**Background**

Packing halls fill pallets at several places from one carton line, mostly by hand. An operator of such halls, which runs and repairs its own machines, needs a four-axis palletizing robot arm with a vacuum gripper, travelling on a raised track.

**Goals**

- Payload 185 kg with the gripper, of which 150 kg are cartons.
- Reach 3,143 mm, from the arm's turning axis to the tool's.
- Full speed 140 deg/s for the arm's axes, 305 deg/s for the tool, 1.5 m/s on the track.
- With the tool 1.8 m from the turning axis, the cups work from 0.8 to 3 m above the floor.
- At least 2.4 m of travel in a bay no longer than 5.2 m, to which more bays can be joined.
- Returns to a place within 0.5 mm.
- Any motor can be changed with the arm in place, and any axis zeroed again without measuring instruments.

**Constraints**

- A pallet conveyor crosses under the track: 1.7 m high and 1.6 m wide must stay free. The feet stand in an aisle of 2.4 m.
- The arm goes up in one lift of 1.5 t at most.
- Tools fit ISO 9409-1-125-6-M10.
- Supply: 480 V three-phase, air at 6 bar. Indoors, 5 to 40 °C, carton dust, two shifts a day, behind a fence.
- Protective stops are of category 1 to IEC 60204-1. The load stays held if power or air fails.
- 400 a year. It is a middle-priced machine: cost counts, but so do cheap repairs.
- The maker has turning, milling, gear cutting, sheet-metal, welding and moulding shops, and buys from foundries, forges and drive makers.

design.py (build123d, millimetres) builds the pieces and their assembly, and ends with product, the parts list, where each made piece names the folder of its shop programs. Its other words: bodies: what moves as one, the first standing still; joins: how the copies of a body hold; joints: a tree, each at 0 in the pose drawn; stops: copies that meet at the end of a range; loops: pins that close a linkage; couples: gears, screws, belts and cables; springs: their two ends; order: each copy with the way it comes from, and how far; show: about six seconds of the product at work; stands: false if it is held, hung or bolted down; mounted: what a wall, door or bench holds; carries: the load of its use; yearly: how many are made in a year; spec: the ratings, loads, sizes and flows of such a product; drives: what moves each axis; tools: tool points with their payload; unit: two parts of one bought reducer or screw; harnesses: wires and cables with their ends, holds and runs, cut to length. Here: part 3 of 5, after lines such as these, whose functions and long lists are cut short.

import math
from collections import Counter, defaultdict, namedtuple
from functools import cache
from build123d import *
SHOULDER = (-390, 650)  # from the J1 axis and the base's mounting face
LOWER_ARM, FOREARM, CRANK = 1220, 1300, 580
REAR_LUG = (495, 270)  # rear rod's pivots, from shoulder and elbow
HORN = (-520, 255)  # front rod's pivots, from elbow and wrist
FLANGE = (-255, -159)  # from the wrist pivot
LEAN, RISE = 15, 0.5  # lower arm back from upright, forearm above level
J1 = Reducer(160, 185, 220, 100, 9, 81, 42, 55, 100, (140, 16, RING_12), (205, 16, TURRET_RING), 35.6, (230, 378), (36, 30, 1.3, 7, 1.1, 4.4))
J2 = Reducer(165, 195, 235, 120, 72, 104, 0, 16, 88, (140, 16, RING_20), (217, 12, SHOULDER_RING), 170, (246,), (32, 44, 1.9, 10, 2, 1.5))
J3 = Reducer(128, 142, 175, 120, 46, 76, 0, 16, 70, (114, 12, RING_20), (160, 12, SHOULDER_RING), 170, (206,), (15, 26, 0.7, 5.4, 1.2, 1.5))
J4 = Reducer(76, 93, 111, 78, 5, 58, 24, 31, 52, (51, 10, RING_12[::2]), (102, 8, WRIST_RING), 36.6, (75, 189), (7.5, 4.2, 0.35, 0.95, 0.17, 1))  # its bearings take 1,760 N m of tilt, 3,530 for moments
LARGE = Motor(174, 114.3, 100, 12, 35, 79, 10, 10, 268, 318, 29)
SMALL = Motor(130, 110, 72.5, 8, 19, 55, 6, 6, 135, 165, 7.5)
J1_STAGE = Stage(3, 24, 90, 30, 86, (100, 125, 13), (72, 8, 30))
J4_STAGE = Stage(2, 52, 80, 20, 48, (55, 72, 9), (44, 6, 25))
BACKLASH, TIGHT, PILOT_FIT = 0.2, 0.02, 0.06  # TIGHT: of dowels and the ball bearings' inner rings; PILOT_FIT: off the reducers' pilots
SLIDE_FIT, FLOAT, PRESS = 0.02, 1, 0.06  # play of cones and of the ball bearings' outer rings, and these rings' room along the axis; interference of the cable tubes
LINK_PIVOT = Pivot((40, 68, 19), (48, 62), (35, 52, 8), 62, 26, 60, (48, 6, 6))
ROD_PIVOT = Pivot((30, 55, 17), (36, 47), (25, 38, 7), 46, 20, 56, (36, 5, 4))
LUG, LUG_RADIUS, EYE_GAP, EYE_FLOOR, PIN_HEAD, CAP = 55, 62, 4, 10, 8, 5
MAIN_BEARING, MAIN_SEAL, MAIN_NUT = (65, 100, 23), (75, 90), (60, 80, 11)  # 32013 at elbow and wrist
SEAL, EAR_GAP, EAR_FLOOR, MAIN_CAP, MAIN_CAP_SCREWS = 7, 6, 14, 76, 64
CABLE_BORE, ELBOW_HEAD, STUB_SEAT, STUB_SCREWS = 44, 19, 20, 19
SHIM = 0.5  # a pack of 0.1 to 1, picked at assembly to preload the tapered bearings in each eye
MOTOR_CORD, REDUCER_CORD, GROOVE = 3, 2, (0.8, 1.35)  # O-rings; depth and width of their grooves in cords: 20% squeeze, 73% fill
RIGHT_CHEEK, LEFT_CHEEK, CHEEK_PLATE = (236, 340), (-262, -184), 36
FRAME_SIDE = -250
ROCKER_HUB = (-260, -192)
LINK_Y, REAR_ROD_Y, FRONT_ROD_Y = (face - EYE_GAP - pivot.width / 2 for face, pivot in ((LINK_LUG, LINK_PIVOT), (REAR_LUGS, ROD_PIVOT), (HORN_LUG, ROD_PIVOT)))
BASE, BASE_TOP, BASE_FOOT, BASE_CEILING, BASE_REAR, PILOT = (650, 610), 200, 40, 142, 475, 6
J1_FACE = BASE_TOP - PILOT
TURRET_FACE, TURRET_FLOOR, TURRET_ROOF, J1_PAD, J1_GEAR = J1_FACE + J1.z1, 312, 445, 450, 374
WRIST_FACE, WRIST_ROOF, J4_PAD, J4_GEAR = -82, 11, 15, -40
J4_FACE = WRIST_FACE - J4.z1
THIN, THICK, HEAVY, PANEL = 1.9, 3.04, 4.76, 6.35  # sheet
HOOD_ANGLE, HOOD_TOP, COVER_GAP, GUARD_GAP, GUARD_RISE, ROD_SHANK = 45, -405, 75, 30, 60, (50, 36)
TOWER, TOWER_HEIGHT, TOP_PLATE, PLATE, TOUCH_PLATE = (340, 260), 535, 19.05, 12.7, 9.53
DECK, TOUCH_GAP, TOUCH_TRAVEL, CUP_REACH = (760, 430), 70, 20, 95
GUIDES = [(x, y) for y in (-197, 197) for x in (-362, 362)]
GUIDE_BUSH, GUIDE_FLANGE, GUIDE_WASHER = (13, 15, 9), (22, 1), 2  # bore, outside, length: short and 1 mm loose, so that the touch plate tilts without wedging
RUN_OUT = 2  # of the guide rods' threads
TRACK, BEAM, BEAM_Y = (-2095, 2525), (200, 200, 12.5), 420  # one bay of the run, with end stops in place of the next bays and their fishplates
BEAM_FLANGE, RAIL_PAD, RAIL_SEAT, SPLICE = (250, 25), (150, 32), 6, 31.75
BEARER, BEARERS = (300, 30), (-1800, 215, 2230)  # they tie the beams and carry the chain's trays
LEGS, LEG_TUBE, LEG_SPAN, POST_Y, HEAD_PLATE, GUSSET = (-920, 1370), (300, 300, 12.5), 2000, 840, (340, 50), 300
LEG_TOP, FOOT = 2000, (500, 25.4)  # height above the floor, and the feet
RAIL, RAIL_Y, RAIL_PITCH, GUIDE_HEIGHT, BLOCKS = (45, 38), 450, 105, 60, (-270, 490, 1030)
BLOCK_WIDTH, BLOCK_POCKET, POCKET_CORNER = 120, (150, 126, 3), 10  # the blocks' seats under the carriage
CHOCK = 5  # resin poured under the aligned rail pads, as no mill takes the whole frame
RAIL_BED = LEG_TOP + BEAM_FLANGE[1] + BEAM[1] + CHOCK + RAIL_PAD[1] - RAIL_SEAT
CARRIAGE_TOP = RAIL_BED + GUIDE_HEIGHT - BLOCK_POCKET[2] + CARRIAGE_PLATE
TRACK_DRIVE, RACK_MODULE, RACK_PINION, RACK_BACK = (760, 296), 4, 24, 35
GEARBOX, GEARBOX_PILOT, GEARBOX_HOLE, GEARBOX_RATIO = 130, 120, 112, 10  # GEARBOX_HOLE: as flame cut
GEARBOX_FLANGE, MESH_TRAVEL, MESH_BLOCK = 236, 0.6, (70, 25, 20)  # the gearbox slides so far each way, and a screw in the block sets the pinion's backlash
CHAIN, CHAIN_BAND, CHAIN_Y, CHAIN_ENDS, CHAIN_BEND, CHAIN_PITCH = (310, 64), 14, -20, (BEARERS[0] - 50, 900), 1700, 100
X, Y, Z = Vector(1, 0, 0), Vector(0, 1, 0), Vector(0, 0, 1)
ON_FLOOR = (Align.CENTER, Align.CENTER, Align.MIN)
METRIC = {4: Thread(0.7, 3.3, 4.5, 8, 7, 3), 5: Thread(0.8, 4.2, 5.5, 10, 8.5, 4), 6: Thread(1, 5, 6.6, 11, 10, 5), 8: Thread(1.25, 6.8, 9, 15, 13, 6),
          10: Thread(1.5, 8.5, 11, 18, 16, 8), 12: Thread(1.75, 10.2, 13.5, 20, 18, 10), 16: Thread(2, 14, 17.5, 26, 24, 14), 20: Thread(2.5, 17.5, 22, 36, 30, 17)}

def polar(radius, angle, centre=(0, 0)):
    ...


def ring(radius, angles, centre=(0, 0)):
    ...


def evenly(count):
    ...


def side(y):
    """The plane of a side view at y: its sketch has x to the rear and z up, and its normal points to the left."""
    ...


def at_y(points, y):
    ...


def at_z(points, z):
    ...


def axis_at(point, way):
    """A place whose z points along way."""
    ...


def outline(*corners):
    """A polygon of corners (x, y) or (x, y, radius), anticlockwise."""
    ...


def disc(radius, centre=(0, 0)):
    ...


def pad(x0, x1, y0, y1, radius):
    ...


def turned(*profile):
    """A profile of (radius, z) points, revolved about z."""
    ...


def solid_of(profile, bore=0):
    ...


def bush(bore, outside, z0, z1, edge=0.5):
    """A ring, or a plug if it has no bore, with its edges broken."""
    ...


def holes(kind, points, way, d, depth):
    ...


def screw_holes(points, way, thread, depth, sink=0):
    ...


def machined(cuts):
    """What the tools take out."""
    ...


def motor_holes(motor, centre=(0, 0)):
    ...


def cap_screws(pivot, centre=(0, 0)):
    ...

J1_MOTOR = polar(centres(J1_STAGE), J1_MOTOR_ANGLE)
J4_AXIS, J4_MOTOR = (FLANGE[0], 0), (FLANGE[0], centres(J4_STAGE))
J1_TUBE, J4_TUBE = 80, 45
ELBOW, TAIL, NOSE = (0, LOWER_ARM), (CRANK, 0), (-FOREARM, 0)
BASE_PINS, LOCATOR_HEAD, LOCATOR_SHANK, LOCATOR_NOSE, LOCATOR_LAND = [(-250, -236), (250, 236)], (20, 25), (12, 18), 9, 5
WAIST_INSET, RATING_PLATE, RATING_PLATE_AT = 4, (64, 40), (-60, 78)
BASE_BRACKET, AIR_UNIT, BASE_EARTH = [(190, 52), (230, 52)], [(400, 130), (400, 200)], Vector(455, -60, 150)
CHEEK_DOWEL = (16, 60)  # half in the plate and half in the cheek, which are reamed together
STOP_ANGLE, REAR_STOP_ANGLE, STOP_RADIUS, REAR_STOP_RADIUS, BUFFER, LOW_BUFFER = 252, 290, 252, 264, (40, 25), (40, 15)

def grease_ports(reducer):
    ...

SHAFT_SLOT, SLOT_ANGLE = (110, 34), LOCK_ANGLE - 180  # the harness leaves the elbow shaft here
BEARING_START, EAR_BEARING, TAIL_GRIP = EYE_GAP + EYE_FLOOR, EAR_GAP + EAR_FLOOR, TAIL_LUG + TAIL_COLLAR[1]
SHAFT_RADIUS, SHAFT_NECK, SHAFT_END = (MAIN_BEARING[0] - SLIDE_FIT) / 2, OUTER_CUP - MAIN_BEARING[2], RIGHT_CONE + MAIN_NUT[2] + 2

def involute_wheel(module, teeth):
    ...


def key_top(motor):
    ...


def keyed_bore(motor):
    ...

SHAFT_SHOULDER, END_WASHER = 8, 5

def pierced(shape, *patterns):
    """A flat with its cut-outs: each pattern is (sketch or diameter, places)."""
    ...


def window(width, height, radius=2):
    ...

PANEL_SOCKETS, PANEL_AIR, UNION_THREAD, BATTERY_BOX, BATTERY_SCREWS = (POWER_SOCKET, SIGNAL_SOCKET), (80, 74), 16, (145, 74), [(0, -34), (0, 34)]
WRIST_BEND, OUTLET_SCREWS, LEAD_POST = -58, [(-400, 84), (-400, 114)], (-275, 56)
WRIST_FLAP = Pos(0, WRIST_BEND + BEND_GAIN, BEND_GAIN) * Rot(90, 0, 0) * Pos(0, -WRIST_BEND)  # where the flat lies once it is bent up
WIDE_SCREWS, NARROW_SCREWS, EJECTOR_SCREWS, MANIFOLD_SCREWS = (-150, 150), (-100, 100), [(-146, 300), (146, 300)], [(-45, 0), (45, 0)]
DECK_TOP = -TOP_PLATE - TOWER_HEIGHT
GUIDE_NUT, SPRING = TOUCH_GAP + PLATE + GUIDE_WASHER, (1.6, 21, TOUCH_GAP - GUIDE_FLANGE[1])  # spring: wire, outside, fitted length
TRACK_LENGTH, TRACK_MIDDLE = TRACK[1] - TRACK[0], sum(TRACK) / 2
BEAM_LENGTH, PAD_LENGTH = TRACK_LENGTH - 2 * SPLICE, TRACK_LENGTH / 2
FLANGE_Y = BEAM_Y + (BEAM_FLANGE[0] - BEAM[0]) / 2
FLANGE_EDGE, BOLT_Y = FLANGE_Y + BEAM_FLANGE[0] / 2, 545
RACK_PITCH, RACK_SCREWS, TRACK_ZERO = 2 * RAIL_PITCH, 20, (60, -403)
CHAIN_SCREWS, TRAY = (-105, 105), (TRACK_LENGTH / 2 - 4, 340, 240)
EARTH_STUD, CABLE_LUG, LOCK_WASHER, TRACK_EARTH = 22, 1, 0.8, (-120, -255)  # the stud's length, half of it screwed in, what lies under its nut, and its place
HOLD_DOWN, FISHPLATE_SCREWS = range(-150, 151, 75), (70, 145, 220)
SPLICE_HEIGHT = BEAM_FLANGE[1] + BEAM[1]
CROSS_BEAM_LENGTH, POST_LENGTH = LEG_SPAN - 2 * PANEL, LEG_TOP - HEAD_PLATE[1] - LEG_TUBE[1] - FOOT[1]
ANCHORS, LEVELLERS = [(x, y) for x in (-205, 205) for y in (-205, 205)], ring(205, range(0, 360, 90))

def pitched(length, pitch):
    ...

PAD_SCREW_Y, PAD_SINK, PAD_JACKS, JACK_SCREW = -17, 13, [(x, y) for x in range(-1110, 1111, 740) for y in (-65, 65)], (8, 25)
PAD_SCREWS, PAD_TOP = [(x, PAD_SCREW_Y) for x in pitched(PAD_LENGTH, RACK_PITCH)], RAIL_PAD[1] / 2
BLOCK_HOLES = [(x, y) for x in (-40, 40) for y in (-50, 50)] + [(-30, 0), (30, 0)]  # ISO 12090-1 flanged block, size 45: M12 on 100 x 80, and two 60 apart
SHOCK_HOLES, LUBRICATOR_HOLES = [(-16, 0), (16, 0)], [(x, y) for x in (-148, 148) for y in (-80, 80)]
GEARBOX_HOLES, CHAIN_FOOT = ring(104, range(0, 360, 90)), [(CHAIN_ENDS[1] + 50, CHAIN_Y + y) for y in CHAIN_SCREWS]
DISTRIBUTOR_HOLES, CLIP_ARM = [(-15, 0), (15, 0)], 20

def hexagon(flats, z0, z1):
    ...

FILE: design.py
def make_edge_guard():
    """It lines the elbow shaft's slot, and stands proud of the bore."""
    with BuildPart() as guard:
        with BuildSketch(Plane.YZ):
            SlotOverall(*SHAFT_SLOT, rotation=90)
            SlotOverall(SHAFT_SLOT[0] - 4, SHAFT_SLOT[1] - 4, rotation=90, mode=Mode.SUBTRACT)
        extrude(amount=SHAFT_RADIUS + 1)
        add(bush(CABLE_BORE - 3, MAIN_BEARING[0] - 0.4, -SHAFT_SLOT[0], SHAFT_SLOT[0]), mode=Mode.INTERSECT)
    return guard.part


def make_guide_bush():
    (bore, outside, length), (flange, thickness) = GUIDE_BUSH, GUIDE_FLANGE
    return solid_of([(flange / 2, -thickness), (flange / 2, 0), (outside / 2, 0), (outside / 2, length - thickness - 0.5), (outside / 2 - 0.3, length - thickness)], bore)


def make_guide_washer():
    return bush(10.5, 20, 0, GUIDE_WASHER, 0.1)


def make_dowel(d, length):
    return bush(0, d, 0, length)


def make_round_pin():
    """DIN 6321 B; z = 0 is its shoulder. The nose gathers 2.4 a side."""
    (head, height), (shank, depth) = LOCATOR_HEAD, LOCATOR_SHANK
    r = (head - SLIDE_FIT) / 2
    return solid_of([(shank / 2 - 0.5, -depth), (shank / 2, 2 - depth), (shank / 2, 0), (r, 0), (r, height - LOCATOR_NOSE), (r - LOCATOR_NOSE * math.tan(math.radians(15)), height)])


def make_diamond_pin():
    """DIN 6321 C: relieved along x, where it forgives 0.04 in the holes' distance."""
    r, land = LOCATOR_HEAD[0] / 2, LOCATOR_LAND / 2
    with BuildPart() as locator:
        add(make_round_pin())
        extrude(outline((land, -r), (0.8 * r, 0), (land, r), (-land, r), (-0.8 * r, 0), (-land, -r)), LOCATOR_HEAD[1], both=True, mode=Mode.INTERSECT)
    return locator.part


def make_end_washer(motor):
    return bush(METRIC[motor.end].clear, motor.shaft + 10, 0, END_WASHER)


def make_guide_nut():
    with BuildPart() as nut:
        add([hexagon(16, 0, 8.4), bush(0, 15, 7, 11.4, 1)])
        Hole(5)
    return nut.part


def make_earth_stud():
    return bush(0, 8, -EARTH_STUD, 0, 0.6)


def make_earth_lock_washer():
    with BuildPart() as washer:
        with BuildSketch():
            Circle(7.5)
            Circle(4.2, mode=Mode.SUBTRACT)
            with PolarLocations(7.5, 8):
                Rectangle(3.5, 2.5, mode=Mode.SUBTRACT)
        extrude(amount=LOCK_WASHER)
    return washer.part


def make_earth_nut():
    with BuildPart() as nut:
        add(hexagon(13, 0, 6.8))
        Hole(4)
    return nut.part


def make_locknut(thread, outside, height):
    with BuildPart() as nut:
        add(bush(thread, outside, 0, height))
        with PolarLocations(outside / 2, 4):
            Box(5, 6, 2 * height + 2, mode=Mode.SUBTRACT)
    return nut.part


def raceway(bore, outside, width):
    """The two ends of a cup's raceway; the cup's back stands on z = 0."""
    return ((bore + outside) / 4 + 1, 0), (outside / 2 - 2, 0.78 * width)


def make_bearing_cup(bore, outside, width):
    small, large = raceway(bore, outside, width)
    return turned(small, (outside / 2 - 1, 0), (outside / 2, 1), (outside / 2, large[1]), large)


def make_bearing_cone(bore, outside, width):
    """With its rollers as one band."""
    (small, _), (large, z), rib = *raceway(bore, outside, width), (bore + outside) / 4 - 1
    return turned((bore / 2, 0), (rib, 0), (rib, 0.1 * z), (small + 0.1 * (large - small) - 0.04, 0.1 * z), (large - 0.04, z), (rib, width - 1), (rib, width), (bore / 2 + 1, width), (bore / 2, width - 1))


def make_ball_ring(bore, outside, width, outer):
    """The inner ring carries the balls as one band."""
    middle, ball = (bore + outside) / 2, (outside - bore) / 4
    with BuildPart() as race:
        add(bush(middle + ball / 2, outside, 0, width) if outer else bush(bore, middle - ball / 2, 0, width))
        with Locations((0, 0, width / 2)):
            Torus(middle / 2, ball / 2 + 0.03 * outer, mode=Mode.SUBTRACT if outer else Mode.ADD)
    return race.part


def make_lip_seal(bore, outside):
    r, rim = bore / 2, outside / 2
    return turned((r + 1, 0), (rim, 0), (rim, SEAL), (rim - 1.5, SEAL), (rim - 1.5, 2), (r + 2.5, 2), (r + 2, SEAL - 1), (r, SEAL - 1), (r, SEAL - 2.5))


def make_v_ring(shaft):
    """It is stretched over the shaft, so its bore is drawn into it."""
    r, free = shaft / 2, shaft / 2 - 0.8
    return turned((r, 4), (r + 5.5, 0), (r + 6.5, 0), (r + 2, 4.2), (r + 6, 4.2), (r + 6, 9), (free, 9), (free, 5))


def make_shim(bore, outside):
    return bush(bore, outside, 0, SHIM, 0.1)


def make_o_ring(bore, cord):
    with BuildPart() as seal:
        Torus((bore + cord) / 2, cord / 2)
    return seal.part


def o_ring_groove(bore, cord, face):
    depth, width = (share * cord for share in GROOVE)
    return bush(bore + cord - width, bore + cord + width, face - depth, face + depth, 0.2)


def o_ring_bore(motor):
    return 5 * math.ceil(motor.pilot / 5) + 5


def make_buffer(d, h):
    r = d / 2
    return solid_of([(4, -15), (5, -14), (5, 0), (r, 0), (r, h - 4), (r - 4, h)])


def make_grease_nipple():
    with BuildPart() as nipple:
        add(solid_of([(5, -10), (5, 0), (2.5, 5), (2.5, 8), (3.3, 10), (2, 13)]))
        add(hexagon(12, 0, 5))
    return nipple.part


def make_spacer(d, length):
    """Hexagonal, with a stud below and a thread above."""
    with BuildPart() as spacer:
        add(hexagon(2 * d - 2, 0, length))
        Cylinder(d / 2, 16)
        with Locations((0, 0, length)):
            Hole(d / 2, 14)
    return spacer.part


# ================================================================ bought: servo motors, their insides
def flange_thickness(motor):
    return 1.5 * motor.thread


def motor_sockets(motor):
    """Mouths of the power and encoder sockets, which look along x."""
    return [Vector(motor.flange / 2 + 8, way * motor.flange / 9, motor.body - 30) for way in (-1, 1)]


def motor_bearing(motor):
    return motor.shaft + 10, 2 * motor.shaft + 10, motor.key + 6


def motor_bearing_places(motor):
    return 0, motor.body - motor_bearing(motor)[2]


def octagon(flats):
    with BuildSketch() as sketch:
        RegularPolygon(flats / 2, 8, major_radius=False, rotation=22.5)
        fillet(sketch.vertices(), flats / 12)
    return sketch.sketch

def make_motor_frame(motor):
    _, seat, width = motor_bearing(motor)
    with BuildPart() as frame:
        with BuildSketch():
            Rectangle(motor.flange, motor.flange)
            Circle(motor.bolts + motor.thread + 2, mode=Mode.INTERSECT)
            with Locations(*motor_holes(motor)):
                Circle(METRIC[motor.thread].clear / 2, mode=Mode.SUBTRACT)
        extrude(amount=flange_thickness(motor))
        extrude(octagon(motor.flange - 6), motor.body)
        extrude(Plane.XY.offset(motor.body) * octagon(motor.flange - 2), -60)
        add(bush(0, motor.pilot - 0.03, -6, 1))
        for mouth in motor_sockets(motor):
            add(axis_at(mouth, X) * bush(0, motor.flange / 6, -14, 0))
        add(o_ring_groove(o_ring_bore(motor), MOTOR_CORD, 0), mode=Mode.SUBTRACT)
        add(solid_of([(seat / 2 - 6, -7), (seat / 2 - 6, 0), (seat / 2, 0), (seat / 2, width + 2), (0.42 * motor.flange, width + 2), (0.42 * motor.flange, motor.body - width),
                      (seat / 2, motor.body - width), (seat / 2, motor.body)]), mode=Mode.SUBTRACT)
    return frame.part


def make_motor_stator(motor):
    return bush(0.52 * motor.flange, 0.84 * motor.flange, 0.12 * motor.body, 0.7 * motor.body, 6)


def make_motor_brake(motor):
    return bush(motor.shaft + 17, 0.8 * motor.flange, 0.74 * motor.body, motor_bearing_places(motor)[1], 2)


def make_motor_bearing(motor):
    bore, outside, width = motor_bearing(motor)
    return bush(bore, outside, 0, width)


def make_motor_rotor(motor):
    r, (bore, _, width) = motor.shaft / 2, motor_bearing(motor)
    journal, core, rear = bore / 2 - 0.02, 0.25 * motor.flange, motor.body - width
    with BuildPart() as rotor:
        add(solid_of([(r - 1, -motor.reach), (r, 1 - motor.reach), (r, -SHAFT_SHOULDER), (journal, -SHAFT_SHOULDER), (journal, width), (journal + 3, width), (journal + 3, 0.17 * motor.body),
                      (core, 0.17 * motor.body), (core, 0.65 * motor.body), (journal + 3, 0.65 * motor.body), (journal + 3, rear), (journal, rear), (journal, motor.body), (6, motor.body), (6, motor.body + 12)]))
        with Locations((0, 0, 3 - motor.reach)):
            Box(key_top(motor), motor.key, motor.reach - 16, align=(Align.MIN, Align.CENTER, Align.MIN))
        with Locations((0, 0, -motor.reach)):
            Cylinder(motor.end / 2, 2.5 * motor.end, align=ON_FLOOR, mode=Mode.SUBTRACT)
    return rotor.part


def make_motor_encoder(motor):
    lid = (motor.length - motor.body) / 2.5
    with BuildPart() as encoder:
        extrude(Plane.XY.offset(motor.body) * octagon(motor.flange - 2), lid)
        chamfer(encoder.edges().group_by(Axis.Z)[-1], 4)
        extrude(Plane.XY.offset(motor.body) * octagon(84), motor.length - motor.body)
        fillet(encoder.edges().group_by(Axis.Z)[-1], 4)
        extrude(Plane.XY.offset(motor.body) * pad(0, motor.flange / 2 - 8, -15, 15, 4), motor.length - motor.body - 7)  # duct to the encoder's socket
        with Locations((0, 0, motor.body)):
            Cylinder(motor.shaft / 2 + 10, 28, mode=Mode.SUBTRACT)
        with Locations((0, 0, motor.body + lid)), PolarLocations(0.42 * motor.flange, 4, 22.5):
            Hole(4.5, 4)
    return encoder.part


# ================================================================ bought: cycloidal reducers; teeth, pins and the discs' orbit are left out
def layers(reducer):
    """Heights at which the case begins, the discs begin, the discs end and the carrier ends."""
    return min(reducer.z0, 9), round(reducer.length / 3), round(0.6 * reducer.length), reducer.length - 20


def case_bore(reducer):
    return (reducer.carrier + reducer.body) / 2


def centre_way(reducer):
    return reducer.hollow or 29


def tapped_depth(thread):
    return 1.5 * thread + 5


def drain(reducer):
    """The grease outlet of an upright reducer, just above its lower main bearing; it looks to the right"""
    return Vector(0, reducer.flange, layers(reducer)[1] + 5)


def make_reducer_case(reducer):
    (start, low, high, _), bore, (radius, thread, angles) = layers(reducer), case_bore(reducer), reducer.outer
    with BuildPart() as case:
        add([bush(0, 2 * reducer.body - PILOT_FIT, start, reducer.length, 1), bush(0, 2 * reducer.flange, reducer.z0, reducer.z1, 1)])
        add(solid_of([(bore, 0), (bore, low), (bore - 3, low), (bore - 3, high), (bore, high), (bore, reducer.length - 4)]), mode=Mode.SUBTRACT)
        if reducer.hollow:
            Hole(reducer.sun + 0.05)
            add(o_ring_groove(reducer.seals[1], REDUCER_CORD, reducer.z1), mode=Mode.SUBTRACT)
            add(machined(holes("sink", [drain(reducer)], -Y, 10, 12) + holes("sink", [drain(reducer)], -Y, 8, reducer.flange - reducer.carrier)), mode=Mode.SUBTRACT)
        if reducer is J1:
            add(machined(holes("sink", at_z(ring(radius, angles), reducer.z1), -Z, thread, tapped_depth(thread))), mode=Mode.SUBTRACT)
        else:
            add(machined(screw_holes(at_z(ring(radius, angles), reducer.z0), Z, thread, reducer.z1 - reducer.z0, thread + 1)), mode=Mode.SUBTRACT)
    return case.part


def make_reducer_carrier(reducer):
    (_, low, high, top), (radius, thread, angles) = layers(reducer), reducer.inner
    with BuildPart() as carrier:
        add([bush(2 * centre_way(reducer), 2 * reducer.carrier - 0.04, z0, z1) for z0, z1 in ((0, low), (high, top))])
        add([bush(2 * reducer.carrier - PILOT_FIT, 2 * reducer.body, -2, PILOT + 2), o_ring_groove(reducer.seals[0], REDUCER_CORD, 0)], mode=Mode.SUBTRACT)
        if not reducer.hollow:
            add(machined(holes("sink", at_z(grease_ports(reducer), 0), Z, 8, low)), mode=Mode.SUBTRACT)
        with Locations(*at_z(ring(reducer.cranks, evenly(3)), low)):
            Cylinder(0.3 * reducer.cranks, high - low, align=ON_FLOOR)
        with Locations(*at_z(ring(reducer.cranks, (0, 120, 240)), top)):
            Hole(0.2 * reducer.cranks, top - low + 3)
        add(machined(holes("sink", at_z(ring(radius, angles), 0), Z, thread, tapped_depth(thread))), mode=Mode.SUBTRACT)
    return carrier.part


def make_reducer_bearing(reducer):
    return bush(2 * reducer.carrier, 2 * case_bore(reducer), 0, reducer.length / 8)


def make_reducer_disc(reducer):
    _, low, high, _ = layers(reducer)
    flat = pierced(disc(case_bore(reducer) - 3.5), (2 * centre_way(reducer) + 4, [(0, 0)]), (0.6 * reducer.cranks + 4, ring(reducer.cranks, evenly(3))), (0.4 * reducer.cranks, ring(reducer.cranks, (0, 120, 240))))
    with BuildPart() as wheel:
        extrude(flat, (high - low - 1) / 2)
    return wheel.part


def make_reducer_crankshaft(reducer):
    """With its planet gear."""
    (_, low, _, top), journal, planet = layers(reducer), 0.2 * reducer.cranks, reducer.cranks - reducer.sun - 0.1
    return solid_of([(journal, low - 3), (journal, top + 2), (planet, top + 2), (planet, top + 14)])


def make_reducer_input(reducer):
    """The input gear of J2 and J3, with a keyed socket for the motor's shaft."""
    socket = centre_way(reducer) - 0.05
    with BuildPart() as gear:
        add(solid_of([(socket, SHAFT_SHOULDER - CHEEK_PLATE), (socket, 50), (reducer.sun, 58), (reducer.sun, reducer.length - 4.3)]))
        extrude(Plane.XY.offset(-CHEEK_PLATE) * keyed_bore(LARGE), LARGE.reach + 1, mode=Mode.SUBTRACT)
    return gear.part


def make_reducer_sleeve(reducer, stage, top):
    """The hollow input gear of J1 and J4, with a flange for the centre gear."""
    flange, spigot = stage.screws[0] + 10, stage.bore / 2 + 4.98
    with BuildPart() as sleeve:
        add(solid_of([(reducer.sun, layers(reducer)[3] + 0.1), (reducer.sun, top - 14), (flange, top - 14), (flange, top), (spigot, top), (spigot, top + 4)], 2 * reducer.hollow))
        with Locations(*at_z(ring(stage.screws[0], evenly(6)), top)):
            Hole(stage.screws[1] / 2, 14)
    return sleeve.part


# ================================================================ bought: fittings of base and gripper
def block(x0, x1, y0, y1, z0, z1, radius=4):
    with BuildPart() as body:
        extrude(Plane.XY.offset(z0) * pad(x0, x1, y0, y1, radius), z1 - z0)
    return body.part


CLIP_BORE, LEAD_BORE, GREASE_HOSE = 13, 16, 6


def clip_eye(bore):
    return 0, -CLIP_ARM, bore / 2 + 3


def make_clip(bore):
    with BuildPart() as clip:
        add([block(-7.5, 7.5, -CLIP_ARM, 8, 0, 2, 1), axis_at(clip_eye(bore), X) * bush(bore, bore + 5.6, -8, 8, 1)])
        Hole(3.3)
    return clip.part


def make_panel_socket(socket):
    length, width = socket.cutout
    with BuildPart() as housing:
        extrude(window(*socket.flange, 4), 4)
        extrude(window(length + 8, socket.flange[1] - 1, 4), 28)
        extrude(window(length - 1, width - 1, 4), -14)
        with Locations(*socket.screws):
            Hole(METRIC[socket.thread].clear / 2)
    return housing.part


def make_tool_outlet():
    """Here the arm's harness ends, and the tool's leads, which wear, plug in."""
    with BuildPart() as outlet:
        add(block(-412, -385, 72, 126, -60, 0))
        add(machined(holes("sink", at_z(OUTLET_SCREWS, 0), -Z, 5, 14)), mode=Mode.SUBTRACT)
    return outlet.part


def make_rating_plate():
    with BuildPart() as plate:
        extrude(window(*RATING_PLATE, 3), 0.8)
    return plate.part


def make_battery_box():
    with BuildPart() as box:
        add([block(-42, 42, -42, 42, 0, 5), block(-42, 42, -27, 27, 0, 70, 8), bush(0, 20, -8, 1)])
        with Locations(*BATTERY_SCREWS):
            Hole(2.75)
    return box.part


def make_air_union():
    with BuildPart() as union:
        add([bush(6, UNION_THREAD, -22, 20), hexagon(19, 0, 8)])
        Hole(3)
    return union.part


def make_union_nut():
    with BuildPart() as nut:
        add(hexagon(19, 0, 6))
        Hole(UNION_THREAD / 2)
    return nut.part


def make_air_unit():
    """Shut-off valve, filter and regulator on the connector box."""
    with BuildPart() as unit:
        add([block(355, 445, 115, 215, 0, 6), block(365, 440, 140, 190, 0, 75), block(355, 450, 138, 192, 75, 105, 8)])
        add(axis_at((400, 140, 45), -Y) * bush(0, 40, -2, 3, 1))
        with Locations(*AIR_UNIT):
            Hole(3.3)
    return unit.part


def make_ejector():
    """Two multi-stage ejectors on one rail, each with supply valve, non-return valve, silencer, vacuum switch and, on top, a blow-off valve that feeds its vacuum port."""
    with BuildPart() as unit:
        add([block(-155, 155, 270, 330, 0, 14), block(-120, -20, 225, 345, 0, 90, 8), block(20, 120, 225, 345, 0, 90, 8), block(-30, 30, 255, 315, 0, 70)])
        add([block(x - 16, x + 16, 340, 378, 20, 70, 3) for x in (-70, 70)])
        add(machined(holes("sink", at_z(EJECTOR_SCREWS, 0), Z, 6, 14)), mode=Mode.SUBTRACT)
    return unit.part


MANIFOLD, PORT_DROP = (200, 44, 36), 20


def make_manifold():
    with BuildPart() as manifold:
        add(block(-MANIFOLD[0] / 2, MANIFOLD[0] / 2, -MANIFOLD[1] / 2, MANIFOLD[1] / 2, -MANIFOLD[2], 0, 3))
        with Locations(*MANIFOLD_SCREWS):
            Hole(3, 14)
    return manifold.part


def make_cup_stem():
    with BuildPart() as stem:
        add([hexagon(24, -40, 0), bush(0, 12, -1, 12), bush(0, 50, -48, -40), axis_at((0, 0, -PORT_DROP), X) * bush(0, 14, 0, 24)])
    return stem.part


def make_suction_cup():
    lip = -CUP_REACH
    return turned((6, -48), (6, -52), (30, -52), (48, -61), (30, -73), (52, lip), (55, lip + 2), (36, -73), (55, -61), (32, -48))


# ================================================================ bought: guides, drive and fittings of the track
def rail_section(play=0):
    flank = RAIL[0] / 2
    half = [(flank, -play), (flank, 14), (17, 19), (17, 24), (flank, 29), (flank, RAIL[1] + play)]
    return Plane.YZ * outline(*((y + play, z) for y, z in half), *((-y - play, z) for y, z in reversed(half)))


def make_rail():
    with BuildPart() as rail:
        extrude(rail_section(), TRACK_LENGTH / 2 - 10, both=True)
        chamfer([edge for face in rail.faces().filter_by(Axis.X) for edge in face.edges()], 1)
        add(machined(screw_holes([(x, 0, RAIL[1]) for x in pitched(TRACK_LENGTH, RAIL_PITCH)], -Z, 12, RAIL[1], 17)), mode=Mode.SUBTRACT)
    return rail.part


def make_chock():
    with BuildPart() as resin:
        Box(PAD_LENGTH, RAIL_PAD[0], CHOCK, align=ON_FLOOR)
        for points, d in ((PAD_SCREWS, METRIC[12].clear), (PAD_JACKS, JACK_SCREW[0])):
            with Locations(*points):
                Hole(d / 2)
    return resin.part


def make_rail_cap():
    return bush(0, METRIC[12].sink, -4.5, 0, 0.3)


def make_guide_block():
    with BuildPart() as guide:
        add([block(-52, 52, -BLOCK_WIDTH / 2, BLOCK_WIDTH / 2, RAIL[1], GUIDE_HEIGHT, 2), block(-70, 70, -43, 43, 10, GUIDE_HEIGHT - 2)])
        extrude(rail_section(0.04), 80, both=True, mode=Mode.SUBTRACT)
        with Locations(*at_z(BLOCK_HOLES, GUIDE_HEIGHT)):
            Hole(6, 19)
    return guide.part


def make_rack():
    """Its pitch line is the x axis; a gap faces the pinion."""
    m, half, slope = RACK_MODULE, TRACK_LENGTH / 2 - 10, math.tan(math.radians(20))
    pitch = math.pi * m
    first = (TRACK_DRIVE[0] - TRACK_MIDDLE + half) % pitch + pitch - half
    gap = [(-pitch / 4 - m * slope, -m), (1.25 * m * slope - pitch / 4, 1.25 * m), (pitch / 4 - 1.25 * m * slope, 1.25 * m), (pitch / 4 + m * slope, -m)]
    with BuildPart() as rack:
        with BuildSketch():
            Polygon((-half, -m), *((first + k * pitch + x, y) for k in range(int(2 * half / pitch) - 2) for x, y in gap), (half, -m), (half, RACK_BACK), (-half, RACK_BACK), align=None)
        extrude(amount=39)
        add(machined(screw_holes([(x, RACK_SCREWS, 39) for x in pitched(TRACK_LENGTH, RACK_PITCH)], -Z, 12, 39, 18)), mode=Mode.SUBTRACT)
    return rack.part


def make_gearbox_housing():
    with BuildPart() as housing:
        add([bush(0, GEARBOX_FLANGE, 0, 18, 1), bush(0, 160, 0, GEARBOX), bush(0, GEARBOX_PILOT - 0.03, -45, 1), block(-87, 87, -87, 87, GEARBOX - 45, GEARBOX, 20)])
        add(solid_of([(25, -46), (25, 0), (45, 0), (45, 32), (29, 32), (29, GEARBOX - 8), (LARGE.pilot / 2, GEARBOX - 8), (LARGE.pilot / 2, GEARBOX)]), mode=Mode.SUBTRACT)
        add(machined(screw_holes(at_z(GEARBOX_HOLES, 18), -Z, 12, 18) + holes("sink", at_z(motor_holes(LARGE), GEARBOX), -Z, 12, tapped_depth(12))), mode=Mode.SUBTRACT)
    return housing.part


def make_gearbox_output():
    low = RAIL_BED + 3 - CARRIAGE_TOP
    with BuildPart() as output:
        add(solid_of([(24.97, low), (24.97, 0.05), (44.5, 0.05), (44.5, 31.95)]))
        extrude(Plane.XY.offset(low) * involute_wheel(RACK_MODULE, RACK_PINION), 38, dir=Z)
    return output.part


def make_gearbox_input():
    with BuildPart() as coupling:
        add(bush(0, 57.9, 32.1, GEARBOX - SHAFT_SHOULDER))
        extrude(Plane.XY.offset(GEARBOX) * keyed_bore(LARGE), -LARGE.reach - 1, mode=Mode.SUBTRACT)
    return coupling.part


def make_shock_absorber():
    with BuildPart() as shock:
        add(block(-30, 30, -32, 32, -95, 0))
        add(axis_at((0, 0, -45), X) * solid_of([(22, -190), (22, 70), (9, 70), (9, 240), (28, 240), (28, 255), (22, 260)]))
        with Locations(*SHOCK_HOLES):
            Hole(6, 18)
    return shock.part


def make_shock_spring():
    with BuildPart() as spring:
        with BuildLine():
            coil = Helix(20.5, 164, 25.5, center=(73, 0, -45), direction=X)
        with BuildSketch(Plane(coil @ 0, z_dir=coil % 0)):
            Circle(3)
        sweep(is_frenet=True)
    return spring.part


def make_lubricator():
    with BuildPart() as pump:
        add([block(-160, 160, -95, 95, 0, 6, 8), block(-105, 105, -90, 90, 0, 135, 25), block(100, 136, -30, 60, 0, 170), block(-170, -100, -20, 60, 60, 210, 10)])
        add([bush(0, 184, 130, 150, 3), Pos(0, -89) * bush(0, 8, 140, 299)])  # the reservoir's seat and vent pipe
        extrude(side(-88) * pad(-40, 40, 62, 108, 4), 6)  # display
        extrude(side(-92) * pad(-34, 34, 68, 102, 2), 3, mode=Mode.SUBTRACT)
        with Locations(*LUBRICATOR_HOLES):
            Hole(4.5)
    return pump.part


def make_grease_distributor():
    with BuildPart() as distributor:
        add(block(-50, 50, -25, 25, -30, 0, 2))
        with Locations(*DISTRIBUTOR_HOLES):
            Hole(3.3)
    return distributor.part


def make_grease_reservoir():
    return bush(0, 168, 150, 300, 2)


def make_reservoir_lid():
    return solid_of([(86, 300), (86, 325), (70, 338), (25, 340), (25, 348)])


def make_pressure_gauge():
    with BuildPart() as gauge:
        add([axis_at((128, 15, 225), -Y) * bush(0, 70, -15, 18, 3), Pos(124, 15) * bush(0, 16, 170, 200)])
    return gauge.part


CHAIN_LOW, CHAIN_HIGH = LEG_TOP + THICK + CHAIN[1] / 2, CARRIAGE_TOP + CHAIN[1] / 2
CHAIN_RADIUS, COMB, COMB_PITCH, COMB_TEETH, COMB_TIE = (CHAIN_HIGH - CHAIN_LOW) / 2, 25, 25, 11, 18


@cache
def energy_chain():
    """Two side bands with a crossbar inside and outside at each link, and at each end a foot with a comb for cable ties."""
    width, half, centre = CHAIN[0], CHAIN[1] / 2, (CHAIN_BEND, CHAIN_LOW + CHAIN_RADIUS)
    ends = list(zip(CHAIN_ENDS, (CHAIN_LOW, CHAIN_HIGH)))
    links = ([Location((x, z)) for end, z in ends for x in range(CHAIN_BEND - 20, end + 100, -CHAIN_PITCH)]
             + [Location(polar(CHAIN_RADIUS, angle, centre), angle + 90) for angle in range(-60, 61, 30)])
    with BuildSketch() as band:
        add(disc(CHAIN_RADIUS + half, centre))
        add(disc(CHAIN_RADIUS - half, centre), mode=Mode.SUBTRACT)
        split(bisect_by=Plane.YZ.offset(CHAIN_BEND))
        for end, z in ends:
            with Locations((end, z)):
                Rectangle(CHAIN_BEND - end, 2 * half, align=(Align.MIN, Align.CENTER))
    with BuildPart() as chain:
        for y in (width / 2, CHAIN_BAND - width / 2):
            extrude(side(y) * band.sketch, CHAIN_BAND, dir=-Y)
        with BuildSketch(side(0)):
            with Locations(*links), GridLocations(0, CHAIN[1] - 10, 1, 2):
                Rectangle(32, 6)
            with Locations([(end, z - half) for end, z in ends]):
                Rectangle(80, 6, align=Align.MIN)
                Rectangle(8, COMB, align=Align.MIN)
        extrude(amount=width / 2 - 5, both=True)
        with Locations([(end, 0, z - half + COMB) for end, z in ends]), GridLocations(0, COMB_PITCH, 1, COMB_TEETH):
            Box(30, 10, 5, align=(Align.MAX, Align.CENTER, Align.MAX))
        add(machined(screw_holes([(end + 50, y, z - half + 6) for end, z in ends for y in CHAIN_SCREWS], -Z, 8, 6)), mode=Mode.SUBTRACT)
    return chain.part


# It is one hinged chain whose bend rolls along at half the carriage's speed and stays on the trays. Its hinges are left out: it parts above its lying run
CHAIN_PARTING = Plane.XY.offset(CHAIN_LOW + CHAIN[1] / 2 + 0.5)


def make_lying_chain():
    return split(energy_chain(), CHAIN_PARTING.offset(-0.6), Keep.BOTTOM)


def make_travelling_chain():
    return split(energy_chain(), CHAIN_PARTING, Keep.TOP)


# ================================================================ where each link stands
def place_xz(point):
    return Pos(point[0], 0, point[1])


ON_BASE = Pos(0, 0, CARRIAGE_TOP)
ON_SHOULDER = ON_BASE * place_xz(SHOULDER)
ON_ARM, ON_CRANK = ON_SHOULDER * Rot(0, LEAN, 0), ON_SHOULDER * Rot(0, RISE, 0)
ON_ROCKER = Pos((ON_ARM * place_xz(ELBOW)).position)
ON_FOREARM = ON_ROCKER * Rot(0, RISE, 0)
ON_WRIST = Pos((ON_FOREARM * place_xz(NOSE)).position)
ON_LINK = Pos((ON_CRANK * Pos(CRANK, LINK_Y, 0)).position) * Rot(0, LEAN, 0)
ON_REAR_ROD = ON_SHOULDER * place_xz(REAR_LUG) * Pos(0, REAR_ROD_Y, 0) * Rot(0, LEAN, 0)
ON_FRONT_ROD = ON_ROCKER * place_xz(HORN) * Pos(0, FRONT_ROD_Y, 0) * Rot(0, RISE - 90, 0)
ON_TOOL = ON_WRIST * place_xz(FLANGE)
ON_PANEL = ON_BASE * Plane.YZ.offset(BASE_REAR).location
ON_COVER = ON_BASE * side(FRAME_SIDE - COVER_GAP).location
ON_GUARD = ON_REAR_ROD * side(-ROD_SHANK[1] / 2 - GUARD_GAP).location
ON_HOOD_PLATE, ON_HOOD = (ON_ROCKER * side(y).location * Rot(0, 0, HOOD_ANGLE) for y in (ROCKER_HUB[0], HOOD_TOP))
ON_EJECTOR = ON_TOOL * Pos(0, 0, DECK_TOP) * side(TOWER[1] / 2 - PLATE).location
ON_WRIST_FLAP = ON_WRIST * Pos(0, 0, WRIST_ROOF) * WRIST_FLAP
ON_GEARBOX = ON_BASE * Pos(TRACK_DRIVE)
# Each motor: its size, its flange, and the angle by which its sockets are turned
MOTORS = {"track": (LARGE, ON_GEARBOX * Pos(0, 0, GEARBOX), -90), "J1": (LARGE, ON_BASE * Pos(*J1_MOTOR, J1_PAD), 0),
          "J2": (LARGE, ON_SHOULDER * axis_at(Y * RIGHT_CHEEK[1], Y), 90), "J3": (LARGE, ON_SHOULDER * axis_at(Y * LEFT_CHEEK[0], -Y), -90),
          "J4": (SMALL, ON_WRIST * Pos(*J4_MOTOR, J4_PAD), -90)}
FLIP = Rot(180, 0, 0)

# ================================================================ the list of pieces
YELLOW, GREY, LIGHT_GREY, ORANGE, BLACK = "#f2c800 paint", "#3a3b3c paint", "#c9cbc6 paint", "#f26a10 paint", "#141414 paint"
IRON, LIGHT_ALLOY, SHAFT_STEEL, STEEL, GEAR_STEEL = "ductile iron", "aluminium A356", "alloy steel 42CrMo4", "steel C45", "case-hardening steel 16MnCr5"
SHEET_STEEL, PLATE_STEEL, PLATE_ALLOY = "steel DC01", "mild steel S235", "aluminium 6061-T6"
pieces = {}


def made(material, finish, *names):
    pieces.update({name: {"folder": name.lower().replace(" ", "_"), "material": material, "finish": finish} for name in names})


def bought(name, what, finish, grams, material="steel", **more):
    pieces[name] = {"bought": what, "finish": finish, "material": material, "grams": round(grams), **more}


def threads(points, way, d, length, male=False, pitch=None):
    return [{"male": male, "d": d, "pitch": pitch or METRIC[d].pitch, "from": Vector(point), "to": Vector(point) + way * length} for point in points]


made(IRON, GREY, "Base")
made(IRON, YELLOW, "Turret", "Right cheek plate", "Left cheek plate", "Lower arm", "Crank", "Bowed link", "Rear rod", "Front rod")
made(LIGHT_ALLOY, YELLOW, "Forearm", "Rocker", "Wrist housing")  # they come from the foundry solution treated and aged, T6
made(SHAFT_STEEL, YELLOW, "Tail bush", "Tail retainer")
made(SHAFT_STEEL, "steel", "Elbow shaft", "Wrist stub", "Link pin", "Tail pin")
made(SHAFT_STEEL, "blackened steel", "Rod pin")
made(STEEL, "steel", "Link sleeve", "Rod sleeve", "Ear sleeve", "Rocker sleeve", "Rocker spacer", "J1 cable tube", "J4 cable tube")
made(STEEL, BLACK, "Link cap", "Rod cap", "Rocker cap", "Ear cap")
made(STEEL, "blackened steel", "Tool flange")
made(GEAR_STEEL, "steel", "J1 pinion", "J4 pinion", "J1 centre gear", "J4 centre gear")
made(SHEET_STEEL, YELLOW, "Cable hanger", "Nose cover")
made(PLATE_STEEL, GREY, "Connector panel", "Base bracket")
made(SHEET_STEEL, BLACK, "Chain tray")
made(PLATE_STEEL, YELLOW, "Turret cover", "Rod guard", "Hood", "Hood plate", "Turret bracket", "Wrist bracket")
made(PLATE_STEEL, LIGHT_GREY, "Beam", "Beam flange", "Rail pad", "Splice plate", "Bearer", "End stop", "Cross beam", "Post", "Head plate", "Leg cap", "Gusset", "Foot")
made(PLATE_STEEL, ORANGE, "Carriage", "Mesh block")
made(PLATE_ALLOY, BLACK, "Top plate", "Wide frame", "Narrow frame", "Deck", "Touch plate")
made("stainless steel 303", "stainless steel", "Guide rod")
made("stainless steel 304", "stainless steel", "Guide spring")
pieces["Guide rod"]["threads"] = threads([(0, 0, -RUN_OUT)], -Z, 8, 9 - RUN_OUT, male=True) + threads([(0, 0, GUIDE_NUT - 4)], Z, 10, 29, male=True)
pieces["Touch plate"]["threads"] = threads(at_z(GUIDES, 0), Z, 8, TOUCH_PLATE - RUN_OUT)

for kind, number, (d, outside, width), seal, (thread, nut, height) in (("Link", 32008, *LINK_PIVOT[:3]), ("Rod", 32006, *ROD_PIVOT[:3]), ("Main", 32013, MAIN_BEARING, MAIN_SEAL, MAIN_NUT)):
    grams = 0.0046 * (outside**2 - d**2) * width
    bought(f"{kind} bearing cup", f"tapered roller bearing {number}, {d} x {outside} x {width}", "steel", 0.35 * grams)
    bought(f"{kind} bearing cone", f"tapered roller bearing {number}, {d} x {outside} x {width}", "steel", 0.65 * grams)
    bought(f"{kind} seal", f"lip seal {seal[0]} x {seal[1]} x {SEAL}", "black rubber", seal[1] / 4, "rubber NBR")
    bought(f"{kind} locknut", f"self-locking shaft nut KM{thread // 5}", "steel", 0.0056 * (nut**2 - thread**2) * height, threads=threads([(0, 0, 0)], Z, thread, height, pitch=2 if thread > 50 else 1.5))
SHIMS = {"Link": (56, 67.8), "Rod": (45, 54.8)}
for kind, (bore, outside) in SHIMS.items():
    bought(f"{kind} shim", f"pack of shim rings {bore:.0f} x {outside:.0f}", "steel", 0.0031 * (outside**2 - bore**2))
bought("V-ring", f"V-ring seal V-{MAIN_NUT[1]}A", "black rubber", 10, "rubber NBR")
bought("Ear seal", f"lip seal {MAIN_SEAL[0]} x {MAIN_BEARING[1]} x {SEAL}", "black rubber", 30, "rubber NBR")
bought("Shaft plug", f"sealing end cap {CABLE_BORE} x {SEAL}", "black rubber", 14, "rubber NBR")
bought("Edge guard", "edge protection strip for a 10 mm wall", "black rubber", 8, "rubber EPDM")
for axis, stage, number, tube, motor in (("J1", J1_STAGE, 6820, J1_TUBE, LARGE), ("J4", J4_STAGE, 6811, J4_TUBE, SMALL)):
    for race in ("inner", "outer"):
        bought(f"{axis} gear bearing {race} ring", "ball bearing {}, {} x {} x {}".format(number, *stage.bearing), "steel", 0.015 * stage.bearing[0] ** 2)
    bought(f"{axis} tube seal", f"lip seal {tube} x {tube + 15} x {SEAL}", "black rubber", tube / 4, "rubber NBR")
    bought(f"{axis} end washer", f"shaft end washer {motor.shaft + 10} x {END_WASHER}", "blackened steel", motor.shaft)
for size, motor, rating in (("Large", LARGE, "5.5 kW, 18 kW for seconds, 40 N m at standstill, 115 N m peak, brake 50 N m"), ("Small", SMALL, "2.5 kW, 8 N m, 32 N m peak, brake 8 N m")):
    unit, grams = f"AC servo motor 480 V, {rating}, 4000 rpm, with absolute encoder", motor.kg * 1000
    bought(f"{size} motor frame", unit, BLACK, 0.22 * grams)
    bought(f"{size} motor stator", unit, "copper", 0.42 * grams)
    bought(f"{size} motor rotor", unit, "steel", 0.22 * grams, threads=threads([(0, 0, -motor.reach)], Z, motor.end, 2.5 * motor.end))
    bought(f"{size} motor brake", unit, "zinc steel", 0.09 * grams)
    bought(f"{size} motor bearing", unit, "steel", 0.01 * grams)
    bought(f"{size} motor encoder", unit, "#c0181e plastic", 0.03 * grams)
    pieces[f"{size} motor O-ring"] = {"bought": f"ORING {o_ring_bore(motor)}x{MOTOR_CORD}"}
for axis, reducer in (("J1", J1), ("J2", J2), ("J3", J3), ("J4", J4)):
    unit = f"{'hollow ' * bool(reducer.hollow)}cycloidal reducer {2 * reducer.flange} mm, ratio {reducer.ratio}, with main bearings and seals"
    for (part, finish), kg in zip((("case", BLACK), ("carrier", "steel"), ("bearing", "chrome"), ("disc", "zinc steel"), ("crankshaft", "steel"), ("input", "steel")), reducer.kg):
        bought(f"{axis} reducer {part}", unit, finish, 1000 * kg)
    pieces.update({f"{axis} {part} O-ring": {"bought": f"ORING {bore}x{REDUCER_CORD}"} for part, bore in zip(("carrier", "case"), reducer.seals)})
    pieces[f"{axis} reducer carrier"]["threads"] = threads(at_z(ring(reducer.inner[0], reducer.inner[2]), 0), Z, reducer.inner[1], tapped_depth(reducer.inner[1]))
    if reducer.hollow:
        pieces[f"{axis} reducer case"]["threads"] = threads([drain(reducer)], -Y, 10, 12)
pieces["J1 reducer case"]["threads"] += threads(at_z(ring(J1.outer[0], J1.outer[2]), J1.z1), -Z, 16, tapped_depth(16))
for axis, stage, top in (("J1", J1_STAGE, J1_GEAR - J1_FACE), ("J4", J4_STAGE, J4_GEAR - J4_FACE)):
    pieces[f"{axis} reducer input"]["threads"] = threads(at_z(ring(stage.screws[0], evenly(6)), top), -Z, stage.screws[1], 14)
for name, (d, height) in (("Buffer", BUFFER), ("Low buffer", LOW_BUFFER)):
    bought(name, f"urethane buffer {d} x {height} on a steel plate with M10 stud", "black rubber", 30 + 1.6 * height, threads=threads([(0, 0, 0)], -Z, 10, 15, male=True))
bought("Grease nipple", "grease nipple M10 x 1.5, cone head to DIN 71412", "zinc steel", 9, threads=threads([(0, 0, 0)], -Z, 10, 10, male=True))
bought("Flush nipple", "grease nipple M6, cup head to DIN 3405", "blackened steel", 2, threads=threads([(0, 0, 0)], -Z, 6, 5, male=True))
bought("Screw plug", "screw plug M10 x 1.5 with hexagon socket and sealing coat", "zinc steel", 4, threads=threads([(0, 0, 0)], -Z, 10, 8, male=True))
bought("Set screw", "set screw M10 x 30 with dog point, ISO 4028", "blackened steel", 14, threads=threads([(0, 0, 0)], Z, 10, 25, male=True))
for name, d, length in (("Cover spacer", 6, COVER_GAP), ("Guard spacer", 5, GUARD_GAP), ("Guard post", 5, GUARD_GAP + GUARD_RISE)):
    bought(name, f"hexagon spacer M{d} x {length}, male and female", "zinc steel", length / 2, threads=threads([(0, 0, 0)], -Z, d, 8, male=True) + threads([(0, 0, length)], -Z, d, 14))
bought("Cable clip", f"rubber-lined P-clip DIN 3016, {CLIP_BORE} mm", "zinc steel", 12)
bought("Lead clip", f"rubber-lined P-clip DIN 3016, {LEAD_BORE} mm", "zinc steel", 14)
bought("Hose clip", f"rubber-lined P-clip DIN 3016, {GREASE_HOSE} mm", "zinc steel", 8)
bought("Grease distributor", "progressive grease distributor with six outlets", "zinc steel", 1000)
bought("Power socket", "heavy-duty bulkhead socket 24B, 690 V, with six modules: twelve contacts of 40 A and twelve of 16 A", "aluminium", 420, "aluminium")
bought("Panel socket", "heavy-duty bulkhead socket 10B with 32 contacts of 10 A", "aluminium", 200, "aluminium")
bought("Tool outlet", "outlet box with two M12 sockets and two push-in ports for 8 mm hose", "black plastic", 190, "aluminium", threads=threads(at_z(OUTLET_SCREWS, 0), -Z, 5, 14))
bought("Battery box", "battery box with four C cells, 6 V, fused, with four outlets", "black plastic", 380, "ABS")
bought("Air union", "push-in bulkhead union for 8 mm hose", "nickel", 35, "brass", threads=threads([(0, 0, 0)], -Z, UNION_THREAD, 22, male=True, pitch=1))
bought("Union nut", f"thin nut M{UNION_THREAD} x 1", "nickel", 6, "brass", threads=threads([(0, 0, 0)], Z, UNION_THREAD, 6, pitch=1))
bought("Air unit", "air service unit 10 bar: shut-off valve, filter, regulator", "#55575a paint", 900, "aluminium")
bought("Ejector", "twin vacuum ejector, each with 24 V 2 W supply valve, 24 V 2 W blow-off valve, non-return valve and vacuum switch", "black plastic", 2350, "aluminium", threads=threads(at_z(EJECTOR_SCREWS, 0), Z, 6, 14))
bought("Manifold", "vacuum manifold with two chambers of four push-in outlets", "aluminium", 600, "aluminium", threads=threads(at_z(MANIFOLD_SCREWS, 0), -Z, 6, 14))
bought("Cup stem", "bellows suction cup 110 mm on an M12 stem with a self-closing flow valve", BLACK, 110, "aluminium", threads=threads([(0, 0, 0)], Z, 12, 12, male=True))
bought("Suction cup", "bellows suction cup 110 mm on an M12 stem with a self-closing flow valve", "#0f8a45 plastic", 90, "TPU")
bought("Guide bush", "flanged plain bush {} x {} x {}".format(*GUIDE_BUSH), "black plastic", 1, "acetal (POM)")
bought("Hold-down bolt", "hexagon flange bolt M16 x 55", "blackened steel", 130, threads=threads([(0, 0, -17)], -Z, 16, 38, male=True))
bought("Levelling screw", "levelling screw M20 x 60 with lock nut", "zinc steel", 230, threads=threads([(0, 0, 0)], Z, 20, FOOT[1], male=True))
bought("Chock", "epoxy chocking resin, poured in place", LIGHT_GREY, 2750, "resin")
bought("Round pin", "hardened locating pin DIN 6321 B {} x {}".format(*LOCATOR_HEAD), "steel", 72)
bought("Diamond pin", "hardened locating pin DIN 6321 C {} x {}".format(*LOCATOR_HEAD), "steel", 55)
bought("Cheek dowel", "hardened parallel pin ISO 8735 {} x {}, with a thread to draw it".format(*CHEEK_DOWEL), "steel", 90)
bought("Rating plate", "self-adhesive rating plate {} x {}".format(*RATING_PLATE), "aluminium", 6, "aluminium")
bought("Rail cap", "cap for a profile rail's M12 counterbore", "#0f8a45 plastic", 1, "acetal (POM)")
bought("Rail", "profile rail, size 45", "steel", 48000)

bought("Guide block", "flanged ball guide block, size 45", "blackened steel", 2800, threads=threads(at_z(BLOCK_HOLES, GUIDE_HEIGHT), -Z, 12, 19))
bought("Rack", "hardened rack, module 4", "blackened steel", 48000)
unit = f"planetary gearbox, ratio {GEARBOX_RATIO}, with a pinion of {RACK_PINION} teeth"
bought("Gearbox housing", unit, "aluminium", 14000, threads=threads(at_z(motor_holes(LARGE), GEARBOX), -Z, 12, tapped_depth(12)))
bought("Gearbox output", unit, "steel", 4700)
bought("Gearbox input", unit, "steel", 1300)
unit = "hydraulic shock absorber, 100 mm stroke, with return spring"
bought("Shock absorber", unit, "blackened steel", 4500, threads=threads(at_z(SHOCK_HOLES, 0), -Z, 12, 18))
bought("Shock spring", unit, "zinc steel", 280)
unit = "automatic grease pump with reservoir and gauge, air driven"
bought("Lubricator", unit, "black plastic", 5000, "PA6")
bought("Grease reservoir", unit, "#8a6a1c plastic", 3000, "PC")
bought("Reservoir lid", unit, "#9a9ca0 plastic", 250, "PC")
bought("Pressure gauge", unit, "chrome", 200)
unit = f"energy chain {CHAIN[0]} x {CHAIN[1]}, pitch {CHAIN_PITCH}, bend radius 175"
bought("Lying chain", unit, "black plastic", 12000, "PA6-GF30")
bought("Travelling chain", unit, "black plastic", 4700, "PA6-GF30")
pieces["Earth lock washer"] = {"bought": "toothed lock washer DIN 6797 A 8.4", "finish": "zinc steel", "material": "steel"}
pieces.update({"Earth stud": {"bought": f"ROD M8x{EARTH_STUD}"}, "Earth nut": {"bought": "ISO4032 M8"}})
pieces.update({"Guide nut": {"bought": "ISO7040 M10"}, "Guide washer": {"bought": "ISO7089 M10"}, "Jack screw": {"bought": "ISO4026 M{}x{}".format(*JACK_SCREW)}, "Tool dowel": {"bought": "ISO2338 10x24"}})

# ================================================================ the build sheet: each copy's place, body and step
places, bodies, joins, order = defaultdict(list), defaultdict(list), [], []


def spot(place, *point):
    return (place * Pos(*point)).position if point else place.position


def heading(place, way=Z):
    return spot(place, way) - place.position


def copy(name, body, place):
    places[name].append(place)
    bodies[body].append(f"{name}-{len(places[name])}")
    return bodies[body][-1]


def put(copies, way, travel):
    order.append({"put": copies, "from": way, "travel": travel})
    return copies


def fit(name, body, place, travel=100, way=None):
    """One copy, which comes in along its own z unless a way is given."""
    return put([copy(name, body, place)], heading(place) if way is None else way, travel)[0]


def fit_all(name, body, frame, points, out=Z, travel=40):
    return put([copy(name, body, frame * axis_at(point, out)) for point in points], heading(frame, out), travel)


def screws(d, length, body, frame, points, out=Z, travel=None):
    """Grade 12.9, tightened by torque over thread locker, as are all studs; in aluminium only to the torque of grade 8.8."""
    pieces[f"Screw M{d}x{length}"] = {"bought": f"ISO4762 M{d}x{length}", "finish": "blackened steel"}
    return fit_all(f"Screw M{d}x{length}", body, frame, points, out, travel or length + 15)


def join(how, first, *others):
    joins.extend([other, first, how] for other in others)


def as_group(name, first_step, way, travel):
    """The steps from first_step on were done on the bench; their result goes in as one."""
    order[first_step:] = [{"group": name, "steps": order[first_step:]}, {"put": ["@" + name], "from": way, "travel": travel}]


def fit_o_ring(axis, part, body, face, travel=130):
    """face: the reducer's, looking outward. The ring lies in its groove, drawn into floor and mate by the squeeze."""
    fit(f"{axis} {part} O-ring", body, face * Pos(0, 0, -GROOVE[0] * REDUCER_CORD / 2), travel)


def reducer_parts(axis, reducer, place, fixed, turning, drive):
    """The carrier and what runs in it go with fixed, the case with turning."""
    start, low, high, _ = layers(reducer)
    return [copy(f"{axis} reducer case", turning, place), copy(f"{axis} reducer carrier", fixed, place), copy(f"{axis} reducer input", *drive),
            *(copy(f"{axis} reducer bearing", turning, place * Pos(0, 0, z)) for z in (low - reducer.length / 8, high)),
            *(copy(f"{axis} reducer disc", fixed, place * Pos(0, 0, z)) for z in (low, (low + high + 1) / 2)),
            *(copy(f"{axis} reducer crankshaft", fixed, place * Pos(at)) for at in ring(reducer.cranks, (0, 120, 240)))]


def fit_motor(axis, body, pinion_angle=None):
    (motor, flange, turn), rotor, bench = MOTORS[axis], f"{axis} rotor", len(order)
    size, frame, shaft = "Large" if motor is LARGE else "Small", flange * Rot(0, 0, turn), flange * Rot(0, 0, pinion_angle or 0)
    put([*(copy(f"{size} motor {part}", body, frame) for part in ("frame", "stator", "brake", "encoder")), copy(f"{size} motor rotor", rotor, shaft),
         *(copy(f"{size} motor bearing", body, frame * Pos(0, 0, z)) for z in motor_bearing_places(motor))], heading(flange), 100)
    motor_copies[axis] = order[-1]["put"]
    fit(f"{size} motor O-ring", body, flange * Pos(0, 0, GROOVE[0] * MOTOR_CORD / 2), 100, -heading(flange))
    if pinion_angle is not None:
        fit(f"{axis} pinion", rotor, shaft, 100, -heading(flange))
        fit(f"{axis} end washer", rotor, flange * Pos(0, 0, -motor.reach - 1) * FLIP, 20)
        screws(motor.end, {10: 25, 6: 16}[motor.end], rotor, flange, [(0, 0, -motor.reach - 1 - END_WASHER)], -Z)
    as_group(f"{axis} motor", bench, heading(flange), 110)
    screws(motor.thread, {12: 35, 8: 30}[motor.thread], body, flange, at_z(motor_holes(motor), flange_thickness(motor)), travel=motor.length + 20)


def fit_centre_gear(axis, stage, place, housing):
    """The bearing is pressed on while the gear lies on the press's anvil, so that no force goes through the reducer."""
    body, seat, bench, (radius, thread, length) = f"{axis} gear", place * Pos(0, 0, stage.width + 4), len(order), stage.screws
    gear = fit(f"{axis} centre gear", body, place)
    join("press", gear, put([copy(f"{axis} gear bearing inner ring", body, seat), copy(f"{axis} gear bearing outer ring", housing, seat)], Z, 50)[0])
    as_group(f"{axis} gear with bearing", bench, Z, 100)
    screws(thread, length, body, place, at_z(ring(radius, evenly(6)), stage.width - thread - 1))


def fit_bearing(kind, place, way, shaft, housing, travel=90):
    return put([copy(f"{kind} bearing cup", housing, place), copy(f"{kind} bearing cone", shaft, place)], way, travel)


CASTINGS = {"turret": "Turret-1", "lower arm": "Lower arm-1", "crank": "Crank-1", "link": "Bowed link-1", "forearm": "Forearm-1", "rocker": "Rocker-1",
            "rear rod": "Rear rod-1", "front rod": "Front rod-1", "wrist": "Wrist housing-1"}


def fit_pivot(kind, pivot, frame, centre, face, toward, lug, eye, own_pin=None):
    """An overhung pin through a lug, with all that lies in the rod's eye."""
    place, width = frame * axis_at(at_y([centre], face)[0], Y * toward), pivot.bearing[2]
    fit(own_pin or f"{kind} pin", lug, place, 150 if own_pin else 125, -Y * toward)
    fit(f"{kind} sleeve", lug, place, 70)
    join("press", CASTINGS[eye], fit(f"{kind} seal", eye, place * Pos(0, 0, EYE_GAP + 1), 70))
    fit_bearing(kind, place * Pos(0, 0, BEARING_START), Y * toward, lug, eye, pivot.width)
    fit_bearing(kind, place * Pos(0, 0, BEARING_START + 2 * width) * FLIP, Y * toward, lug, eye, pivot.width - width)
    fit(f"{kind} locknut", lug, place * Pos(0, 0, BEARING_START + 2 * width), 30)
    fit(f"{kind} shim", eye, place * Pos(0, 0, BEARING_START + 2 * width), 30)
    lid = Pos(place.position) * Rot(0, RISE - 90 if eye == "front rod" else LEAN, 0) * axis_at((0, toward * (EYE_GAP + pivot.width), 0), Y * toward)
    fit(f"{kind} cap", eye, lid, 30)
    screws(pivot.screws[1], 16, eye, lid, at_z(cap_screws(pivot), CAP))
    fit("Flush nipple", eye, lid * Pos(0, 0, CAP), 15)


def fit_ear(frame, hub, toward, fork):
    place = frame * axis_at((0, hub, 0), Y * toward)
    join("press", CASTINGS[fork], fit("Main seal", fork, place * Pos(0, 0, EAR_GAP + 3)))
    fit("Ear sleeve", "forearm", place, 110)
    fit_bearing("Main", place * Pos(0, 0, EAR_BEARING), Y * toward, "forearm", fork)
    return place


def fit_ear_cap(frame, face, body):
    place = frame * axis_at((0, face, 0), Y * math.copysign(1, face))
    fit("Ear cap", body, place, 30)
    screws(6, 16, body, place, at_z(ring(MAIN_CAP_SCREWS, evenly(6)), CAP))
    fit("Flush nipple", body, place * Pos(0, 0, CAP), 15)


def fit_earth_stud(body, face):
    stud = fit("Earth stud", body, face * Pos(0, 0, EARTH_STUD / 2), 30)
    fit("Earth lock washer", body, face * Pos(0, 0, CABLE_LUG), 30)
    fit("Earth nut", body, face * Pos(0, 0, CABLE_LUG + LOCK_WASHER), 30)
    return stud


def across(x, way, thickness, z=LEG_TOP):
    """A plate that stands across the track with its middle at x; its own x points to the side way."""
    return Plane((x - way * thickness / 2, 0, z), x_dir=Y * way, z_dir=X * way).location


motor_copies, feet, SIDES = {}, [], (-1, 1)

# The legs: two welded portals
for x in LEGS:
    knee, soles = FOOT[1] + POST_LENGTH, [Pos(x, way * POST_Y) for way in SIDES]
    feet += put([copy("Foot", "track", sole) for sole in soles], Z, 100)
    posts = put([copy("Post", "track", sole * Pos(0, 0, knee - POST_LENGTH / 2)) for sole in soles], Z, 100)
    cross_beam = fit("Cross beam", "track", Pos(x, 0, knee + LEG_TUBE[1] / 2))
    for way, foot, post in zip(SIDES, feet[-2:], posts):
        corner = Pos(POST_Y - LEG_TUBE[0] / 2, 0) * Rot(0, 0, 180)
        gussets = put([copy("Gusset", "track", across(x + dx, way, PLATE, knee) * corner) for dx in (-110, 110)], -Y * way, 50)
        join("weld", post, foot, *gussets)
        join("weld", cross_beam, post, *gussets, fit("Leg cap", "track", Plane((x, way * CROSS_BEAM_LENGTH / 2, knee + LEG_TUBE[1] / 2), x_dir=-X * way, z_dir=Y * way).location))
    join("weld", cross_beam, fit("Head plate", "track", Pos(x, 0, LEG_TOP - HEAD_PLATE[1] / 2)))
    for way, spots in zip((1, -1), (LEVELLERS[:2], LEVELLERS[2:])):
        order.append({"put": [copy("Levelling screw", "track", sole * Pos(at)) for sole in soles for at in spots], "path": [Z * 40, X * way * 400]})

# The track: a welded frame, bolted on the legs
bench, beams = len(order), {}
bearers = put([copy("Bearer", "track", Pos(x, 0, LEG_TOP - BEARER[1] / 2)) for x in BEARERS], Z, 100)
for turn, way in ((0, 1), (180, -1)):
    flange = fit("Beam flange", "track", Pos(TRACK_MIDDLE, way * FLANGE_Y, LEG_TOP + BEAM_FLANGE[1] / 2) * Rot(turn, 0, 0), way=Z)
    beam = beams[turn, way] = fit("Beam", "track", Pos(TRACK_MIDDLE, way * BEAM_Y, LEG_TOP + SPLICE_HEIGHT - BEAM[1] / 2) * Rot(0, 0, turn))
    splices = put([copy("Splice plate", "track", across(TRACK_MIDDLE + end * (BEAM_LENGTH + SPLICE) / 2, way, SPLICE)) for end in SIDES], Z, 250)
    join("weld", flange, *bearers, beam, *splices)
    join("weld", beam, *splices)
for shift, turn, under in ((-1, 0, bearers[:2]), (1, 180, bearers[1:])):
    join("weld", fit("Chain tray", "track", Pos(TRACK_MIDDLE + shift * TRACK_LENGTH / 4, CHAIN_Y, LEG_TOP) * Rot(0, 0, turn), 300), *under)
as_group("frame", bench, Z, 100)
fit_all("Hold-down bolt", "track", Pos(0, 0, LEG_TOP + BEAM_FLANGE[1]), [(leg + x, way * BOLT_Y, 0) for leg in LEGS for way in SIDES for x in HOLD_DOWN], travel=70)
ON_TRACK_EARTH = Pos(BEARERS[0], 0, LEG_TOP) * Pos(TRACK_EARTH)
track_earth = fit_earth_stud("track", ON_TRACK_EARTH)
